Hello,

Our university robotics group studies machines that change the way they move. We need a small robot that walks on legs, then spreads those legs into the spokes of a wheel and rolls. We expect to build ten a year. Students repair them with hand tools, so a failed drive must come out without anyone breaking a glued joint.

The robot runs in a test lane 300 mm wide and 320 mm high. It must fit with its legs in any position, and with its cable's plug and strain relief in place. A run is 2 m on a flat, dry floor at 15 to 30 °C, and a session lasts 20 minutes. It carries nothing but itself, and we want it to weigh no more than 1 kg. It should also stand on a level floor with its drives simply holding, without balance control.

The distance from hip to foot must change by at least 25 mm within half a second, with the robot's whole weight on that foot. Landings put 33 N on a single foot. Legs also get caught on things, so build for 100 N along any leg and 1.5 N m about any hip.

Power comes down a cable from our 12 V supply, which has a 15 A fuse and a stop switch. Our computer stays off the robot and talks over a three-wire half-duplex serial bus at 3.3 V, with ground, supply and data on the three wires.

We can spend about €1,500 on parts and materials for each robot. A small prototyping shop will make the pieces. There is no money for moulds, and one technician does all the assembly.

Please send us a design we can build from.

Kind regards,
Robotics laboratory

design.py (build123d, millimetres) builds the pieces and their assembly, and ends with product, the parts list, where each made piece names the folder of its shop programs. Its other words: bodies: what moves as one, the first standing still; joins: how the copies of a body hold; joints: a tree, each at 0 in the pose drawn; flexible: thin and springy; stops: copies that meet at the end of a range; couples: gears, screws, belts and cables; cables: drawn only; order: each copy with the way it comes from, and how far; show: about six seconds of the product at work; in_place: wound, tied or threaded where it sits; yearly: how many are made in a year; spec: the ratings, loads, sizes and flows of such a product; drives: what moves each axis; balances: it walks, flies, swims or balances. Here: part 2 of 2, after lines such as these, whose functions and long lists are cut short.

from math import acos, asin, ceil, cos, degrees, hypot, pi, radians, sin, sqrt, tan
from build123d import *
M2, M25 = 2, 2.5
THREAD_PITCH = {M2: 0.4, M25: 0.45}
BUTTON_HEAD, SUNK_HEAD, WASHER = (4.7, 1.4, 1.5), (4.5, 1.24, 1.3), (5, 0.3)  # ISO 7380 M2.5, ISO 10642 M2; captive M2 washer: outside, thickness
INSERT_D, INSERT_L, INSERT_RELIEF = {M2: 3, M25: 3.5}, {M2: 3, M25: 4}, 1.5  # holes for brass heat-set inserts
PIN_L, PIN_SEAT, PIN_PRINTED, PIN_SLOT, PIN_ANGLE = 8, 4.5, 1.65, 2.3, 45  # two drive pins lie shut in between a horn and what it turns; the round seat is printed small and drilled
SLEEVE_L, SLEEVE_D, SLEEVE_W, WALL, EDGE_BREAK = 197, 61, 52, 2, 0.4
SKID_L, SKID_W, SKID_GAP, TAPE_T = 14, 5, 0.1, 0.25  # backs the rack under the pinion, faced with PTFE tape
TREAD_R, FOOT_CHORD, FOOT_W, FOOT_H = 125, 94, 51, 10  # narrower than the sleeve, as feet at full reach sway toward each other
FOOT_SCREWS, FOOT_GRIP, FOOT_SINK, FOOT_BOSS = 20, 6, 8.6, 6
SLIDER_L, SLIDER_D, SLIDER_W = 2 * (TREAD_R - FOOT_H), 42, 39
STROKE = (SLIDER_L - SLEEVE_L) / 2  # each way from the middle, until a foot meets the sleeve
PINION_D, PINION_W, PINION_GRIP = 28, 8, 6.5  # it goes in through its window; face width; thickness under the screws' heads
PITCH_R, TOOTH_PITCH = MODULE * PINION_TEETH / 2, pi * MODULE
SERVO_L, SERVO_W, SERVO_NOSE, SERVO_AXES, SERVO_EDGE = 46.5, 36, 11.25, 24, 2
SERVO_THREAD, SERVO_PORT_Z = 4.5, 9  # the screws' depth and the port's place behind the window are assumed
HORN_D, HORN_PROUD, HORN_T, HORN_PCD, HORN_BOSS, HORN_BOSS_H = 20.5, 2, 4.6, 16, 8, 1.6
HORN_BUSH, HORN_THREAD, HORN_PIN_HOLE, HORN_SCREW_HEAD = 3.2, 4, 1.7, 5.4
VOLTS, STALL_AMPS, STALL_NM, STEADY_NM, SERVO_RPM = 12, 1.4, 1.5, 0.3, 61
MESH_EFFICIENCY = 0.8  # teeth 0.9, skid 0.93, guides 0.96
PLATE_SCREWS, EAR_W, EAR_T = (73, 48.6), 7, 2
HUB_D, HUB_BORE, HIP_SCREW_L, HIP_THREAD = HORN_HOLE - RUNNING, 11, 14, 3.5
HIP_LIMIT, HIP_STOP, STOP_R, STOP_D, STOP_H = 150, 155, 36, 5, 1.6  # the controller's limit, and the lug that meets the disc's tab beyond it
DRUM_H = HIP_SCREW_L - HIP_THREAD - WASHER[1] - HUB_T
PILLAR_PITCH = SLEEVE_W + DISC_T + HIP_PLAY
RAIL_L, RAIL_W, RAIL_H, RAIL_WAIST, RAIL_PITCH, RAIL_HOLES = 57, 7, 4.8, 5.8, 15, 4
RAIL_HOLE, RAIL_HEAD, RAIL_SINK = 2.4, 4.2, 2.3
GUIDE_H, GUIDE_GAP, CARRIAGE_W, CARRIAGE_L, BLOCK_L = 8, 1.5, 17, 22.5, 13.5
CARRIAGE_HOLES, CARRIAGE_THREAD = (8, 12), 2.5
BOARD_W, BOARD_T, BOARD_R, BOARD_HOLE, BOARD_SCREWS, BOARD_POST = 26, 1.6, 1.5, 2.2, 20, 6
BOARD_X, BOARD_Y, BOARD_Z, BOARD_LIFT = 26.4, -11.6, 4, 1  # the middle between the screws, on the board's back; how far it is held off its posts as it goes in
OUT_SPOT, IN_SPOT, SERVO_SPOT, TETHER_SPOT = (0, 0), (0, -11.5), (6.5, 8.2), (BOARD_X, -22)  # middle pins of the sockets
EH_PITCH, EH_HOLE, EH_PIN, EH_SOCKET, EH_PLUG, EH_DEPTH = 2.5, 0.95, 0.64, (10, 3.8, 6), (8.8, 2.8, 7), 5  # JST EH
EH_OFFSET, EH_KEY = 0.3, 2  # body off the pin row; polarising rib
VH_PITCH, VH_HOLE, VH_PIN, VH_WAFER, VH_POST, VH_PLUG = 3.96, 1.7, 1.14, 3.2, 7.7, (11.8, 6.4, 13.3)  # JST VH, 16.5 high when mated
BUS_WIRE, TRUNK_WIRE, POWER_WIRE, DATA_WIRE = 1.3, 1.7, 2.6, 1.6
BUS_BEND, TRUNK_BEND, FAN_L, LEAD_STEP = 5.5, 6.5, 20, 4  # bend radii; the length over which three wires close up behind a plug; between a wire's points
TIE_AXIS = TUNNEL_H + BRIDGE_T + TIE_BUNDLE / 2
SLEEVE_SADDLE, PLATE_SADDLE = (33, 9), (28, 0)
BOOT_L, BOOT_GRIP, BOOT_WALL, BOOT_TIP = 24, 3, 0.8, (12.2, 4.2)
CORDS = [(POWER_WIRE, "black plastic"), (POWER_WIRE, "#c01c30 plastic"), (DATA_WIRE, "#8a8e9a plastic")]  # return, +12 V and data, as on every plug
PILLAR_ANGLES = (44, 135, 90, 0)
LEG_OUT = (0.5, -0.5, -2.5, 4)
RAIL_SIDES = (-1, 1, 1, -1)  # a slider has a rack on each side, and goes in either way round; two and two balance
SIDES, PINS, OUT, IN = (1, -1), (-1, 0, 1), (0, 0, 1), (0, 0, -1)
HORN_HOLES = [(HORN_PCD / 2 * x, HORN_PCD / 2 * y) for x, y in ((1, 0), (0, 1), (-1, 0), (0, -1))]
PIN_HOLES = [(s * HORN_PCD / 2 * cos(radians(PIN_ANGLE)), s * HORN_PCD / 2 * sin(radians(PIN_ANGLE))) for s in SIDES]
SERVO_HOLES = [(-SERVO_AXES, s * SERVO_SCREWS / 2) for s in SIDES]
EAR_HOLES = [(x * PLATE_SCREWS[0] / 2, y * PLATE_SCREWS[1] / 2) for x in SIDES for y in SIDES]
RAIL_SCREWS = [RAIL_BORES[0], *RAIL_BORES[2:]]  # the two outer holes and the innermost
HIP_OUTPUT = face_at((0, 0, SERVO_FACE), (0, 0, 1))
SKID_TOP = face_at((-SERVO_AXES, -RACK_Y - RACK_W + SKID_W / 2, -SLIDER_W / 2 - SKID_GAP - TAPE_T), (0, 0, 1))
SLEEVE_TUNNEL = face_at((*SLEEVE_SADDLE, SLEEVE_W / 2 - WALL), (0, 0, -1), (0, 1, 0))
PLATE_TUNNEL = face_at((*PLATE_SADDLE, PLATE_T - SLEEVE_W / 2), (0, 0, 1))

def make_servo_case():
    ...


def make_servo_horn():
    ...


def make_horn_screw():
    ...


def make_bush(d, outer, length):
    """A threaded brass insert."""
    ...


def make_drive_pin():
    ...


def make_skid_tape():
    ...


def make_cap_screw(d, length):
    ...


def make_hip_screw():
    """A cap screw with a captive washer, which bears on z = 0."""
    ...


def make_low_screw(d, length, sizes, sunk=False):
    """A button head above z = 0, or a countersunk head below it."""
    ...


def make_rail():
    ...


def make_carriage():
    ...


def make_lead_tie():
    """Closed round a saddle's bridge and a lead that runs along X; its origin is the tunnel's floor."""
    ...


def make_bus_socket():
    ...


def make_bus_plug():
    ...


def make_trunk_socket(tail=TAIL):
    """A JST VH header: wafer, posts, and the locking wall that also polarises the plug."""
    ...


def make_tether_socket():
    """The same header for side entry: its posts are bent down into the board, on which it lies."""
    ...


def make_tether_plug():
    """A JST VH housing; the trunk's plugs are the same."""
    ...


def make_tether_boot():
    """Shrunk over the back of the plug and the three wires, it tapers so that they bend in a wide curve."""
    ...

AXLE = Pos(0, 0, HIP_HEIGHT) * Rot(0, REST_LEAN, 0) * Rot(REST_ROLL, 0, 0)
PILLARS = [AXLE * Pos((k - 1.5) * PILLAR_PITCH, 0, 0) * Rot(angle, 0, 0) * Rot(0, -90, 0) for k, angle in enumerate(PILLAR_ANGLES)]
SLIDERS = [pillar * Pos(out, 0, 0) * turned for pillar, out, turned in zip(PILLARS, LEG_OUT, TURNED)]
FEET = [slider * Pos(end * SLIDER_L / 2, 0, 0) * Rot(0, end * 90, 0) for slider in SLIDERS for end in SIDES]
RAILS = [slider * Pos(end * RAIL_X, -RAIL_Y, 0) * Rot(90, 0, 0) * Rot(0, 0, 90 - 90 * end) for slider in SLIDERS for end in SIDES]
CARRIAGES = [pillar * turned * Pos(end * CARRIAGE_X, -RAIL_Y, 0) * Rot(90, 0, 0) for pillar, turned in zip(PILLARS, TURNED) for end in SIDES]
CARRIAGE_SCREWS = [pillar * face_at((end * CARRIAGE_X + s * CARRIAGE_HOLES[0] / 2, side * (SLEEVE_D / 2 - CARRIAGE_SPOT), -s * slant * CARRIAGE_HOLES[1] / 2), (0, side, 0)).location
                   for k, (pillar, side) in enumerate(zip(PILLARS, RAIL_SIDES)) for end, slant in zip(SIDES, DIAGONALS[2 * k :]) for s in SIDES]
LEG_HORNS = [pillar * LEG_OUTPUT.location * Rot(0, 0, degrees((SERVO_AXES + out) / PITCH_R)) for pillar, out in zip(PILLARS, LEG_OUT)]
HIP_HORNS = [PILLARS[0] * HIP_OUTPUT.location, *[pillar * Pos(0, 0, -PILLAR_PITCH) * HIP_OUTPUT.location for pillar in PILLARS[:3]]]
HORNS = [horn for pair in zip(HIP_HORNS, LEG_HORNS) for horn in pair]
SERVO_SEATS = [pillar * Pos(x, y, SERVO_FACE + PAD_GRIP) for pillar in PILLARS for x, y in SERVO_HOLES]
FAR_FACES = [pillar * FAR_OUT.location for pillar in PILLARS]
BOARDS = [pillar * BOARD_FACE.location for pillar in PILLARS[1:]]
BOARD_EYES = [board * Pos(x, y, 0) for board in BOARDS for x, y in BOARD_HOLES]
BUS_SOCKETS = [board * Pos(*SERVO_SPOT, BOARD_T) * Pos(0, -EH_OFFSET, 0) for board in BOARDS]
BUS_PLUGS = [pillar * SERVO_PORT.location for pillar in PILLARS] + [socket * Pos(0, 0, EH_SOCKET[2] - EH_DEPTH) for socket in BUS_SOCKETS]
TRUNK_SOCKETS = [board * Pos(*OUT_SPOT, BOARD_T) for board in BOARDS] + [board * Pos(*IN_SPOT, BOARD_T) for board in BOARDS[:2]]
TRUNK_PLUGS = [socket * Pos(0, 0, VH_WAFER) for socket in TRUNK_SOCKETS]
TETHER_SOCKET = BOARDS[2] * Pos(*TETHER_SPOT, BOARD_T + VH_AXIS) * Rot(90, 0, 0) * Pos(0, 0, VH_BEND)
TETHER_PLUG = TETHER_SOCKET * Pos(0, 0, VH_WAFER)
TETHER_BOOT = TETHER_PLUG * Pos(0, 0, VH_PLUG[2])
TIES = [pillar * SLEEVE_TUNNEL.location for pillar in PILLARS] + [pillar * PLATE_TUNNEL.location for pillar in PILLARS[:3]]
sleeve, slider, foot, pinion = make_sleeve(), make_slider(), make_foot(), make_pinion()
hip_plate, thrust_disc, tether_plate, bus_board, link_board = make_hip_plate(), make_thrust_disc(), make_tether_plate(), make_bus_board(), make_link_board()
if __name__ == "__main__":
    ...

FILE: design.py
    servo_case, servo_horn, horn_screw, horn_bush = make_servo_case(), make_servo_horn(), make_horn_screw(), make_bush(M2, HORN_BUSH, HORN_THREAD)
    rail, carriage, drive_pin, skid_tape, lead_tie = make_rail(), make_carriage(), make_drive_pin(), make_skid_tape(), make_lead_tie()
    bus_socket, bus_plug, trunk_socket, large_plug = make_bus_socket(), make_bus_plug(), make_trunk_socket(), make_tether_plug()
    small_insert, large_insert = (make_bush(d, INSERT_D[d], INSERT_L[d]) for d in (M2, M25))
    m2x4, m2x5, m2x6, m2x10 = (make_cap_screw(M2, length) for length in (4, 5, 6, 10))
    m25x6, m25x10, hip_screw = make_cap_screw(M25, 6), make_cap_screw(M25, 10), make_hip_screw()
    button_screw, sunk_screw = make_low_screw(M25, 6, BUTTON_HEAD), make_low_screw(M2, 5, SUNK_HEAD, sunk=True)
    assembly = Compound(children=[
        *[place * sleeve for place in PILLARS],  # Sleeve
        *[place * slider for place in SLIDERS],  # Slider
        *[place * foot for place in FEET],  # Foot
        *[place * Pos(0, 0, HORN_PROUD) * pinion for place in LEG_HORNS],  # Pinion
        *[place * hip_plate for place in PILLARS[:3]],  # Hip plate
        *[place * Pos(0, 0, SLEEVE_W / 2) * thrust_disc for place in PILLARS[1:]],  # Thrust disc
        PILLARS[3] * tether_plate,  # Tether plate-1
        *[place * link_board for place in BOARDS[:2]],  # Link board
        BOARDS[2] * bus_board,  # Bus board-1
        *[place * servo_case for place in PILLARS],  # Servo case
        *[place * servo_horn for place in HORNS],  # Servo horn
        *[place * Pos(0, 0, HORN_PROUD) * horn_screw for place in HORNS],  # Horn screw
        *[place * Pos(x, y, HORN_PROUD) * horn_bush for place in HORNS for x, y in HORN_HOLES],  # Horn insert
        *[place * Pos(x, y, HORN_PROUD - HORN_THREAD) * drive_pin for place in HORNS[1:] for x, y in PIN_HOLES],  # Drive pin
        *[place * rail for place in RAILS],  # Rail
        *[place * carriage for place in CARRIAGES],  # Carriage
        *[place * SKID_TOP.location * skid_tape for place in PILLARS],  # Skid tape
        *[place * Pos(x, 0, 0) * small_insert for place in RAILS for x in RAIL_SCREWS],  # Rail insert
        *[place * Pos(x, 0, RAIL_H - RAIL_SINK) * m2x6 for place in RAILS for x in RAIL_SCREWS],  # Rail screw, thread lock
        *[place * m2x4 for place in CARRIAGE_SCREWS],  # Carriage screw, nylon patch
        *[place * Pos(s * FOOT_SCREWS / 2, 0, 0) * large_insert for place in FEET for s in SIDES],  # Foot insert
        *[place * Pos(s * FOOT_SCREWS / 2, 0, FOOT_GRIP) * m25x10 for place in FEET for s in SIDES],  # Foot screw, nylon patch
        *[place * Pos(x, y, HORN_PROUD + PINION_GRIP) * m2x10 for place in LEG_HORNS for x, y in HORN_HOLES],  # Pinion screw, thread lock
        *[place * button_screw for place in SERVO_SEATS[:2]],  # Servo screw, nylon patch
        *[place * m25x6 for place in SERVO_SEATS[2:]],  # Servo cap screw, nylon patch
        *[place * Pos(x, y, DRUM_H - SLEEVE_W / 2) * hip_screw for place in PILLARS[:3] for x, y in HORN_HOLES],  # Hip screw, thread lock
        *[place * Pos(x, y, -EAR_T) * small_insert for place in FAR_FACES for x, y in EAR_HOLES],  # Plate insert
        *[place * Pos(x, y, 0) * sunk_screw for place in FAR_FACES for x, y in EAR_HOLES],  # Plate screw, nylon patch
        *[place * small_insert for place in BOARD_EYES],  # Board insert
        *[place * Pos(0, 0, BOARD_T) * m2x5 for place in BOARD_EYES],  # Board screw
        *[place * bus_socket for place in BUS_SOCKETS],  # Bus socket
        *[place * bus_plug for place in BUS_PLUGS],  # Bus plug
        *[place * trunk_socket for place in TRUNK_SOCKETS],  # Trunk socket
        *[place * large_plug for place in TRUNK_PLUGS],  # Trunk plug
        TETHER_SOCKET * make_tether_socket(),  # Tether socket-1
        TETHER_PLUG * large_plug,  # Tether plug-1
        TETHER_BOOT * make_tether_boot(),  # Tether boot-1
        *[place * lead_tie for place in TIES],  # Lead tie
    ])


def at(place, x=0, y=0, z=0):
    return [round(v, 3) for v in (place * Pos(x, y, z)).position]


def way(place, x=0, y=0, z=0):
    return [round(v, 6) for v in (place * Pos(x, y, z)).position - place.position]


def share(piece, k, count=1):
    """The copies of a piece that belong to the k-th pillar, horn, rail or board (from 0), where each has so many."""
    return [f"{piece}-{k * count + n + 1}" for n in range(count)]


def horn_parts(k):
    return share("Servo horn", k) + share("Horn screw", k) + share("Horn insert", k, 4)


def horn_pins(k):
    return share("Drive pin", k - 1, 2)  # the first horn is idle


def servo_screws(k):
    return share("Servo cap screw, nylon patch", k - 1, 2) if k else share("Servo screw, nylon patch", k, 2)


def tapped(d, place, depth, spots):
    return [{"male": False, "d": d, "pitch": THREAD_PITCH[d], "from": at(place, x, y), "to": at(place, x, y, -depth)} for x, y in spots]


PLATES = [*share("Hip plate", 0, 3), "Tether plate-1"]
BOARD_COPIES = [  # each board and its sockets, with the plugs that go into them
    ("Link board-1", {"Bus socket-1": "Bus plug-5", "Trunk socket-1": "Trunk plug-1", "Trunk socket-4": "Trunk plug-4"}),
    ("Link board-2", {"Bus socket-2": "Bus plug-6", "Trunk socket-2": "Trunk plug-2", "Trunk socket-5": "Trunk plug-5"}),
    ("Bus board-1", {"Bus socket-3": "Bus plug-7", "Trunk socket-3": "Trunk plug-3", "Tether socket-1": "Tether plug-1"}),
]


def pillar_body(k):
    copies = [*share("Sleeve", k), *share("Servo case", k), *servo_screws(k), *share("Carriage", k, 2), *share("Carriage screw, nylon patch", k, 4), *share("Skid tape", k),
              PLATES[k], *share("Plate insert", k, 4), *share("Plate screw, nylon patch", k, 4), *share("Bus plug", k), *share("Lead tie", k)]
    if k:
        board, plugs = BOARD_COPIES[k - 1]
        copies += [*share("Thrust disc", k - 1), board, *plugs, *plugs.values(), *share("Board insert", k - 1, 2), *share("Board screw", k - 1, 2)]
    else:
        copies += horn_parts(0)
    return copies + ([*share("Hip screw, thread lock", k, 4), *horn_parts(2 * k + 2), *horn_pins(2 * k + 2), *share("Lead tie", 4 + k)] if k < 3 else ["Tether boot-1"])


def leg_body(k):
    return [*share("Slider", k), *share("Foot", k, 2), *share("Foot insert", k, 4), *share("Foot screw, nylon patch", k, 4), *share("Rail", k, 2),
            *share("Rail insert", k, 6), *share("Rail screw, thread lock", k, 6)]


def put(copies, place, direction, travel=20):
    return {"put": copies, "from": way(place, *direction), "travel": travel}


def pillar_steps(k):
    """The sleeve lies on its near face. Slider and carriages go in at its mouths, the servo through its far face, the pinion through a window."""
    pillar, n, rail_side, ends = PILLARS[k], k + 1, (0, RAIL_SIDES[k], 0), (2 * k, 2 * k + 1)
    slider = [{"put": share("Slider", k)}, put(share("Rail insert", k, 6), pillar, rail_side), *[put(share("Foot insert", f, 2), FEET[f], OUT) for f in ends],
              put(share("Rail", k, 2), pillar, rail_side), put(share("Rail screw, thread lock", k, 6), pillar, rail_side)]
    return [{"put": share("Sleeve", k)}, put(share("Plate insert", k, 4), pillar, IN), {"put": share("Skid tape", k), "path": [way(pillar, z=SKID_L), way(pillar, y=-SKID_L)]},
            {"group": f"slider {n}", "steps": slider}, put([f"@slider {n}"], pillar, (1, 0, 0), SLIDER_L),
            *[put(share("Carriage", f), FEET[f], OUT, 60) for f in ends], put(share("Carriage screw, nylon patch", k, 4), pillar, rail_side),
            *[step for f in ends for step in (put(share("Foot", f), FEET[f], OUT), put(share("Foot screw, nylon patch", f, 2), FEET[f], OUT))],
            {"put": share("Servo case", k) + horn_parts(2 * k) + horn_parts(2 * k + 1), "path": [way(pillar, z=-2 * WALL), way(pillar, y=HORN_BOSS_H), way(pillar, z=-SLEEVE_W)]},
            put(servo_screws(k), pillar, OUT), put(horn_pins(2 * k + 1), LEG_HORNS[k], OUT), put(share("Pinion", k), LEG_HORNS[k], OUT),
            put(share("Pinion screw, thread lock", k, 4), LEG_HORNS[k], OUT), put(share("Bus plug", k), BUS_PLUGS[k], OUT)]


def plate_steps(k):
    """A plate is fitted out in the open: its board, and the upper end of its hip's lead, which is tied at its mark."""
    steps = [{"put": [PLATES[k]]}]
    if k:
        (board, plugs), face = BOARD_COPIES[k - 1], BOARDS[k - 1]
        steps += [put(share("Board insert", k - 1, 2), face, OUT, 10), {"group": f"board {k + 1}", "steps": [{"put": [board]}, put(list(plugs), face, OUT)]},
                  {"put": [f"@board {k + 1}"], "path": [way(face, z=BOARD_LIFT), way(PILLARS[k], z=SLEEVE_W)]}, put(share("Board screw", k - 1, 2), face, OUT, 10)]
    if 0 < k < 3:
        steps += [{"put": share("Trunk plug", k + 2), "path": [way(BOARDS[k - 1], z=VH_POST + 1), way(PILLARS[k], z=SLEEVE_W)]}]
    return steps + ([{"put": share("Lead tie", 4 + k), "in_place": "tied"}] if k < 3 else [])


def closing_steps(k):
    """A plate closes its pillar from the far face, with the next pillar already on its hub. Its board's two upper plugs go in through a window."""
    steps, moved = [{"group": f"plate {k + 1}", "steps": plate_steps(k)}], f"@plate {k + 1}"
    if k < 3:
        carrier = [*pillar_steps(k + 1), put(share("Thrust disc", k) + horn_pins(2 * k + 2), PILLARS[k], OUT), *steps, put([moved], PILLARS[k], OUT),
                   put(share("Hip screw, thread lock", k, 4), PILLARS[k], OUT), {"put": share("Lead tie", k + 1), "in_place": "tied"}]
        steps, moved = [{"group": f"pillar {k + 2}", "steps": carrier}], f"@pillar {k + 2}"
    steps += [put([moved], PILLARS[k], IN, 50), put(share("Plate screw, nylon patch", k, 4), PILLARS[k], IN)]
    return steps + ([put([*share("Bus plug", k + 3), *share("Trunk plug", k - 1)], BOARDS[k - 1], OUT, 40)] if k else [])


# Electrics. One rail: 12 V from a 29 A supply, through a latching stop switch and a 15 A fuse; these and the computer's bus adapter stand off the robot.
# The robot takes 2 A at its steady ratings and 9.8 A with all seven motors stalled; a short draws enough from this supply to open any of the fuses.
# Tether: fine-stranded silicone wire, return and +12 V of 16 AWG and a data wire (3.3 V levels), in a bend relief, on a latching plug (JST VH, 10 A) that comes off from outside.
# It has no slip ring: it twists once for each 0.79 m rolled, and is unplugged and untwisted between runs.
# Bus board, pillar 4: 10 A fuse, a transistor that blocks a reversed supply, surge diode and capacitor; it feeds servo 4, and pillar 3 by the lead through hip 3 (18 AWG, 7 A).
# Link boards, pillars 3 and 2: each feeds its own servo, and through a 6.3 A fuse the lead through the next hip: hip 2 (18 AWG, 4.2 A), hip 1 (22 AWG, 1.4 A, to servo 1).
# Each board feeds its servo through a 4 A fuse and a lead of 21 AWG on JST EH plugs (3 A): 2.8 A with both motors stalled. Every lead is return, +12 V and half-duplex data.
# Servo 1 drives leg 1; servo 2 hip 1 and leg 2; servo 3 hip 2 and leg 3; servo 4 hip 3 and leg 4. Servo 1's second horn is idle.
# Drivers and encoders are inside the servos, which keep their stock limit of 72 C: only ABS and PA12 touch them, and the controller parks the robot at 70 C, before they let go.
# There are no brakes. The controller keeps the legs 1 mm and the hips 5 degrees off their hard stops.
# 3.3 V, 10 mA, from the bus board's regulator: the inertial sensor, and the controller that answers for it on the bus.
# The corners of the leads' ways, in a pillar's frame. A hip's lead is 89 mm or more from tie to tie, and a hip on its stop takes 77.
SLEEVE_TIE_X, SLEEVE_TIE_Z, PLATE_TIE_Z = SLEEVE_SADDLE[0], SLEEVE_TUNNEL.origin.Z - TIE_AXIS, PLATE_TUNNEL.origin.Z + TIE_AXIS
PORT_RUN_Y = 26.6
PORT_CORNER = (-SERVO_AXES, PORT_RUN_Y, SERVO_PORT_Z)
SLACK_LOOP = [(BOARD_X, 17, BOARD_Z + OUT_SPOT[1]), (SLEEVE_TIE_X, 17, SLEEVE_TIE_Z), (SLEEVE_TIE_X, -18, SLEEVE_TIE_Z), (16, -18, SLEEVE_TIE_Z)]
CHANNEL_R, CHANNEL_Z, CHANNEL_STEP, CROSSING_ANGLE, CROSSING_H = 15, -23.5, 60, 14, 14.5
CHANNEL_EXIT = [(22.5, 0, PLATE_TIE_Z), (36, 0, PLATE_TIE_Z)]
INLET_WAY = [(34, 15, -21.5), (BOARD_X, 15, BOARD_Z + IN_SPOT[1])]
SERVO_WAY = [(BOARD_X - SERVO_SPOT[0], PORT_RUN_Y, BOARD_Z + SERVO_SPOT[1] - EH_OFFSET), PORT_CORNER]
END_WAY = [(32, -3, 2), (23, -26, 6), (15, -21, 22), (13, -11, 27), (16, -1, 22), (SLEEVE_TIE_X, -1, SLEEVE_TIE_Z), (SLEEVE_TIE_X, PORT_RUN_Y, SLEEVE_TIE_Z), (10, PORT_RUN_Y, SERVO_PORT_Z), PORT_CORNER]
TETHER_WAY = [(159, 16, 110), (150, 40, 62), (116, 58, 17), (80, 72, 4), (60, 84, 5), (45, 110, 5), (22, 124, 2), (3, 138, 2), (-4, 185, 2), (0, 232, 4), (-14, 253, 7), (-48, 261, 6)]
PAIR_LAY = (-1, 1.5, 2.6)  # the return lies beside the +12 V wire
DATA_WAY = [(157, 10, 104), (158, 38, 56), (140, 80, 12), (130, 115, 2), (116, 152, 1.5), (80, 213, 1.5), (34, 240, 5), (-15, 252, 13), (-48, 260, 12)]


def inside(k, corners):
    return [at(PILLARS[k], *corner) for corner in corners]


def hip_way(k):
    """From the board in the next pillar through that sleeve's tie, round a slack loop, across the hip and along the channel to the plate's tie."""
    angle = HIP_ANGLES[k] + CROSSING_ANGLE
    steps = ceil(abs(angle) / CHANNEL_STEP)
    channel = [(CHANNEL_R * cos(radians(angle * n / steps)), CHANNEL_R * sin(radians(angle * n / steps)), CHANNEL_Z) for n in range(steps, -1, -1)]
    x, y, z = channel[0]
    return inside(k + 1, SLACK_LOOP) + inside(k, [(x, y, z - CROSSING_H), *channel, *CHANNEL_EXIT])


def rounded(corners, radius):
    """A way from corner to corner, with bends of one radius."""
    corners = [Vector(corner) for corner in corners]
    edges, end = [], corners[0]
    for before, corner, after in zip(corners, corners[1:], corners[2:]):
        into, onto = (corner - before).normalized(), (after - corner).normalized()
        reach = radius * tan(radians(into.get_angle(onto)) / 2)
        assert (corner - end).length > reach, f"no room for the bend at {corner}"
        edges += [Edge.make_line(end, corner - into * reach), Edge.make_tangent_arc(corner - into * reach, into, corner + onto * reach)]
        end = corner + onto * reach
    return Wire([*edges, Edge.make_line(end, corners[-1])])


def lead(d, bend, first, last, corners):
    """Three wires between two plugs, each given as its back and its pitch: flat there, and bundled between."""
    line = rounded([first[0].position, *corners, last[0].position], bend)
    count, across, frames = round(line.length / LEAD_STEP), Vector(way(first[0], 1)), []
    for n in range(count + 1):
        along = line % (n / count)
        across = (across - along * across.dot(along)).normalized()
        frames.append(Plane(origin=line @ (n / count), x_dir=across, z_dir=along).location)
    twist, wires = across.get_signed_angle(Vector(way(last[0], 1)), along), []
    for pin in PINS:
        through, bundled = [], Vector(0.6 * d, 0).rotate(Axis.Z, 90 - 120 * pin)
        for n, frame in enumerate(frames):
            flat = (1 + cos(pi * min(min(n, count - n) * LEAD_STEP / FAN_L, 1))) / 2
            spot = at(frame * Rot(0, 0, twist * n / count), *(bundled * (1 - flat) + Vector(pin * (first, last)[2 * n > count][1], 0) * flat))
            pillar = round(at(AXLE.inverse(), *spot)[0] / PILLAR_PITCH + 2.5)
            through.append([f"pillar {pillar}", spot, *([way(frame, z=1)] if n in (0, count) else [])])
        wires.append({"d": d, "finish": "black plastic", "through": through})
    return wires


def tether_wire(pin, d, finish, floor_way):
    """From the plug through its bend relief, and down to the table."""
    out = way(TETHER_BOOT, z=1)
    return {"d": d, "finish": finish, "through": [*[["pillar 4", at(TETHER_BOOT, pin * VH_PITCH, 0, z), out] for z in (0, BOOT_L)], *[["pillar 4", list(spot)] for spot in floor_way]]}


SERVO = "two-axis bus servo Dynamixel 2XL430-W250, 12 V, 1.5 N m and 1.4 A stall an axis, gearbox 257.4:1, 12-bit magnetic encoders"
GUIDE = f"profile rail and carriage miniature 7, standard, {RAIL_L} long, 0.98 kN"
SILVER, GRAPHITE = "#b4b4b0 plastic", "#3a3a3c plastic"
HIPS, LEGS = (2, 1, 0), range(4)
HIP_ANGLES = [PILLAR_ANGLES[k] - PILLAR_ANGLES[k + 1] for k in range(3)]
STANDING, STRIDE = (11, 8.5, 6.5, 4), 22  # servos down and lower feet drawn in: the weight hangs below the treads' centre, and rights the robot
LEG_FORCE = MESH_EFFICIENCY * 1000 / PITCH_R  # N at the foot for each N m at the horn
LANDING = 33  # N, three times the robot's weight
BUS_BACKS = [(plug * Pos(0, 0, EH_PLUG[2]), EH_PITCH) for plug in BUS_PLUGS]
TRUNK_BACKS = [(plug * Pos(0, 0, VH_PLUG[2]), VH_PITCH) for plug in TRUNK_PLUGS]


def black_screw(size):
    return {"bought": size, "finish": "blackened steel"}


def connector(name, grams):
    return {"bought": name, "material": "pa66", "finish": "black plastic", "grams": grams}


def pose(hips, legs, seconds):
    moves = {f"hip {k + 1}": hips[k] - HIP_ANGLES[k] for k in range(3)} | {f"leg {k + 1}": legs[k] - LEG_OUT[k] for k in LEGS}
    return {"move": moves, "seconds": seconds}


product = {
    "name": "TARS3D walking and rolling robot",
    "yearly": 10,
    "pieces": {
        "Sleeve": {"folder": "sleeve", "material": "ABS", "finish": SILVER},
        "Slider": {"folder": "slider", "material": "PLA", "finish": SILVER},
        "Foot": {"folder": "foot", "material": "ABS", "finish": SILVER},
        "Pinion": {"folder": "pinion", "material": "PA12", "finish": GRAPHITE},
        "Hip plate": {"folder": "hip_plate", "material": "PA12", "finish": GRAPHITE},
        "Tether plate": {"folder": "tether_plate", "material": "PA12", "finish": GRAPHITE},
        "Thrust disc": {"folder": "thrust_disc", "material": "acetal (POM)", "finish": "#d8d8d2 plastic"},
        "Bus board": {"folder": "bus_board", "material": "FR4", "finish": "black plastic"},
        "Link board": {"folder": "link_board", "material": "FR4", "finish": "black plastic"},
        # case, horns, their screws and their brass threads are sold as one servo of 98 g
        "Servo case": {"bought": SERVO, "material": "pa6, glass-filled", "finish": "black plastic", "grams": 92, "threads": tapped(M25, HIP_OUTPUT.location, SERVO_THREAD, SERVO_HOLES)},
        "Servo horn": {"bought": SERVO, "material": "pa6, glass-filled", "finish": "black plastic", "grams": 2},
        "Horn screw": {"bought": SERVO, "material": "steel", "finish": "zinc steel", "grams": 0.4},
        "Horn insert": {"bought": SERVO, "material": "brass", "finish": "brass", "grams": 0.17, "threads": tapped(M2, Pos(), HORN_THREAD, [(0, 0)])},
        "Drive pin": {"bought": f"dowel pin {HORN_PIN_HOLE} x {PIN_L}, hardened and ground", "material": "bearing steel", "finish": "ground steel", "grams": 0.14},
        "Rail": {"bought": GUIDE, "material": "bearing steel", "finish": "ground steel", "grams": round(0.22 * RAIL_L, 1)},
        "Carriage": {"bought": GUIDE, "material": "bearing steel", "finish": "ground steel", "grams": 10,
                     "threads": tapped(M2, Pos(0, 0, GUIDE_H), CARRIAGE_THREAD, [(x * CARRIAGE_HOLES[0] / 2, y * CARRIAGE_HOLES[1] / 2) for x in SIDES for y in SIDES])},
        "Skid tape": {"bought": f"self-adhesive PTFE glide tape {SKID_W} x {TAPE_T}", "material": "PTFE", "finish": "black plastic", "grams": 0.04},
        "Rail insert": {"bought": "INSERT M2x3"},
        "Plate insert": {"bought": "INSERT M2x3"},
        "Board insert": {"bought": "INSERT M2x3"},
        "Foot insert": {"bought": "INSERT M2.5x4"},
        # screws that touch ABS are bought with a nylon patch, as liquid would crack it; the others get a removable thread lock made for plastics
        "Rail screw, thread lock": black_screw("ISO4762 M2x6"),
        "Carriage screw, nylon patch": black_screw("ISO4762 M2x4"),
        "Foot screw, nylon patch": black_screw("ISO4762 M2.5x10"),
        "Pinion screw, thread lock": black_screw("ISO4762 M2x10"),
        "Hip screw, thread lock": black_screw(f"socket cap screw M2 x {HIP_SCREW_L} with captive washer") | {"material": "steel", "grams": 0.45, "threads": [
            {"male": True, "d": M2, "pitch": THREAD_PITCH[M2], "from": [0, 0, 0], "to": [0, 0, WASHER[1] - HIP_SCREW_L]}]},
        "Servo screw, nylon patch": black_screw("ISO7380 M2.5x6"),
        "Servo cap screw, nylon patch": black_screw("ISO4762 M2.5x6"),
        "Plate screw, nylon patch": black_screw("ISO10642 M2x5"),
        "Board screw": black_screw("ISO4762 M2x5"),
        "Lead tie": {"bought": "cable tie 2.5 x 100, nylon, 80 N", "material": "pa66", "finish": "black plastic", "grams": 0.15, "flexible": True},  # cut short
        "Bus socket": connector("JST B3B-EH-A header, 3 pins, 3 A", 0.25),
        "Bus plug": connector("JST EHR-3 keyed plug, 3 crimp contacts, 3 A", 0.25),
        "Trunk socket": connector("JST B3P-VH header, 3 pins, 10 A", 0.9),
        "Trunk plug": connector("JST VHR-3N keyed plug, 3 crimp contacts, 10 A", 1.2),
        "Tether socket": connector("JST S3P-VH header, 3 pins, 10 A", 1.1),

        "Tether plug": connector("JST VHR-3N keyed plug, 3 crimp contacts, 10 A", 1.2),
        "Tether boot": {"bought": "bend relief: elastomer heat-shrink sleeve 19/6, adhesive-lined", "material": "EPDM rubber", "finish": "black rubber", "grams": 1.2},
    },
    "bodies": {
        **{f"pillar {k + 1}": pillar_body(k) for k in (3, *HIPS)},
        **{f"leg {k + 1}": leg_body(k) for k in LEGS},
        **{f"pinion {k + 1}": share("Pinion", k) + share("Pinion screw, thread lock", k, 4) + horn_parts(2 * k + 1) + horn_pins(2 * k + 1) for k in LEGS},
    },
    "joins": [
        *[[insert, f"Slider-{k + 1}", "press"] for k in LEGS for insert in share("Rail insert", k, 6) + share("Foot insert", k, 4)],
        *[[insert, f"Sleeve-{k + 1}", "press"] for k in LEGS for insert in share("Plate insert", k, 4)],
        *[[insert, PLATES[k + 1], "press"] for k in HIPS for insert in share("Board insert", k, 2)],
        *[[f"Skid tape-{k + 1}", f"Sleeve-{k + 1}", "glue"] for k in LEGS],
        *[[socket, board, "solder"] for board, plugs in BOARD_COPIES for socket in plugs],
        *[[plug, socket, "press"] for _, plugs in BOARD_COPIES for socket, plug in plugs.items()],
        *[[f"Bus plug-{k + 1}", f"Servo case-{k + 1}", "press"] for k in LEGS],
        ["Tether boot-1", "Tether plug-1", "glue"],
        *[[f"Lead tie-{n + 1}", holder, "tie"] for n, holder in enumerate(share("Sleeve", 0, 4) + PLATES[:3])],
    ],
    "joints": [
        *[{"name": f"hip {k + 1}", "type": "hinge", "on": f"pillar {k + 2}", "moves": f"pillar {k + 1}", "at": at(HIP_HORNS[k + 1]), "axis": way(AXLE, 1),
           "range": [-HIP_LIMIT - HIP_ANGLES[k], HIP_LIMIT - HIP_ANGLES[k]]} for k in HIPS],
        *[{"name": f"leg {k + 1}", "type": "slide", "on": f"pillar {k + 1}", "moves": f"leg {k + 1}", "at": at(CARRIAGES[2 * k]), "axis": way(PILLARS[k], 1),
           "range": [-STROKE - LEG_OUT[k], STROKE - LEG_OUT[k]]} for k in LEGS],
        *[{"name": f"pinion {k + 1}", "type": "hinge", "on": f"pillar {k + 1}", "moves": f"pinion {k + 1}", "at": at(LEG_HORNS[k]), "axis": way(LEG_HORNS[k], z=1)} for k in LEGS],
    ],
    "stops": [{"joint": f"leg {k + 1}", "at": end * RAIL_SIDES[k] * STROKE - LEG_OUT[k], "between": [foot_copy, f"Sleeve-{k + 1}"]}
              for k in LEGS for end, foot_copy in zip(SIDES, share("Foot", k, 2))],
    "couples": [{"follows": f"pinion {k + 1}", "drive": f"leg {k + 1}", "ratio": degrees(1 / PITCH_R), "between": [f"Pinion-{k + 1}", f"Slider-{k + 1}"]} for k in LEGS],
    "drives": [
        *[{"joint": f"hip {k + 1}", "by": [f"Servo case-{k + 2}", f"Servo horn-{2 * k + 3}"], "rated": STEADY_NM, "peak": STALL_NM, "speed": 6 * SERVO_RPM, "brake": False} for k in HIPS],
        *[{"joint": f"leg {k + 1}", "by": [f"Servo case-{k + 1}", f"Servo horn-{2 * k + 2}"], "rated": round(STEADY_NM * LEG_FORCE), "peak": round(STALL_NM * LEG_FORCE),
           "speed": round(SERVO_RPM / 30 * pi * PITCH_R), "brake": False} for k in LEGS],
    ],
    "cables": [
        *[wire for k in (1, 2, 3) for wire in lead(BUS_WIRE, BUS_BEND, BUS_BACKS[k + 3], BUS_BACKS[k], inside(k, SERVO_WAY))],
        *[wire for k in (1, 2) for wire in lead(TRUNK_WIRE, TRUNK_BEND, TRUNK_BACKS[k], TRUNK_BACKS[k + 2], hip_way(k) + inside(k, INLET_WAY))],
        *lead(TRUNK_WIRE, TRUNK_BEND, TRUNK_BACKS[0], BUS_BACKS[0], hip_way(0) + inside(0, END_WAY)),
        *[tether_wire(pin, *cord, floor_way) for pin, cord, floor_way in zip(PINS, CORDS, ([at(Pos(PAIR_LAY), *spot) for spot in TETHER_WAY], TETHER_WAY, DATA_WAY))],
    ],
    "balances": True,  # it walks and rolls
    "order": [*pillar_steps(0), {"put": ["Lead tie-1"], "in_place": "tied"}, *[step for k in LEGS for step in closing_steps(k)],
              {"group": "tether", "steps": [{"put": ["Tether plug-1"]}, put(["Tether boot-1"], TETHER_PLUG, OUT)]}, put(["@tether"], TETHER_PLUG, OUT)],
    "show": [
        pose((-46, 0, 90), STANDING, 0.5), pose((0, 0, 0), STANDING, 0.9),  # folds up and stands
        pose((-STRIDE, 0, STRIDE), (11, 15, 15, 4), 0.5), pose((-STRIDE, 0, STRIDE), (15, 9, 7, 12), 0.2),  # the inner pair steps
        pose((STRIDE, 0, -STRIDE), (15, 9, 7, 12), 0.7), pose((0, 0, 0), STANDING, 0.4),  # the outer pair swings through
        pose((-46, 0, 90), STANDING, 0.9), pose(HIP_ANGLES, LEG_OUT, 0.5),  # fans out into the wheel
        pose(HIP_ANGLES, (15, -0.5, 15, 15), 0.5), pose(HIP_ANGLES, (0.5, -15, -15, 4), 0.6), pose(HIP_ANGLES, LEG_OUT, 0.4),  # shifts its spokes in turn, as in rolling
    ],
    "spec": {
        "size": [None, 2 * TREAD_R, 2 * TREAD_R], "grams": 990, "volts": VOLTS,
        "loads": [*[{"on": f"Foot-{f + 1}", "newtons": LANDING, "way": way(FEET[f], z=-1), "at": at(FEET[f], z=FOOT_H)} for f in (0, 7)],  # on an outer foot, through the hips or past them
                  {"joint": "leg 4", "newtons": round(STALL_NM * LEG_FORCE)}, {"joint": "hip 2", "newton_metres": STALL_NM}],
    },
}
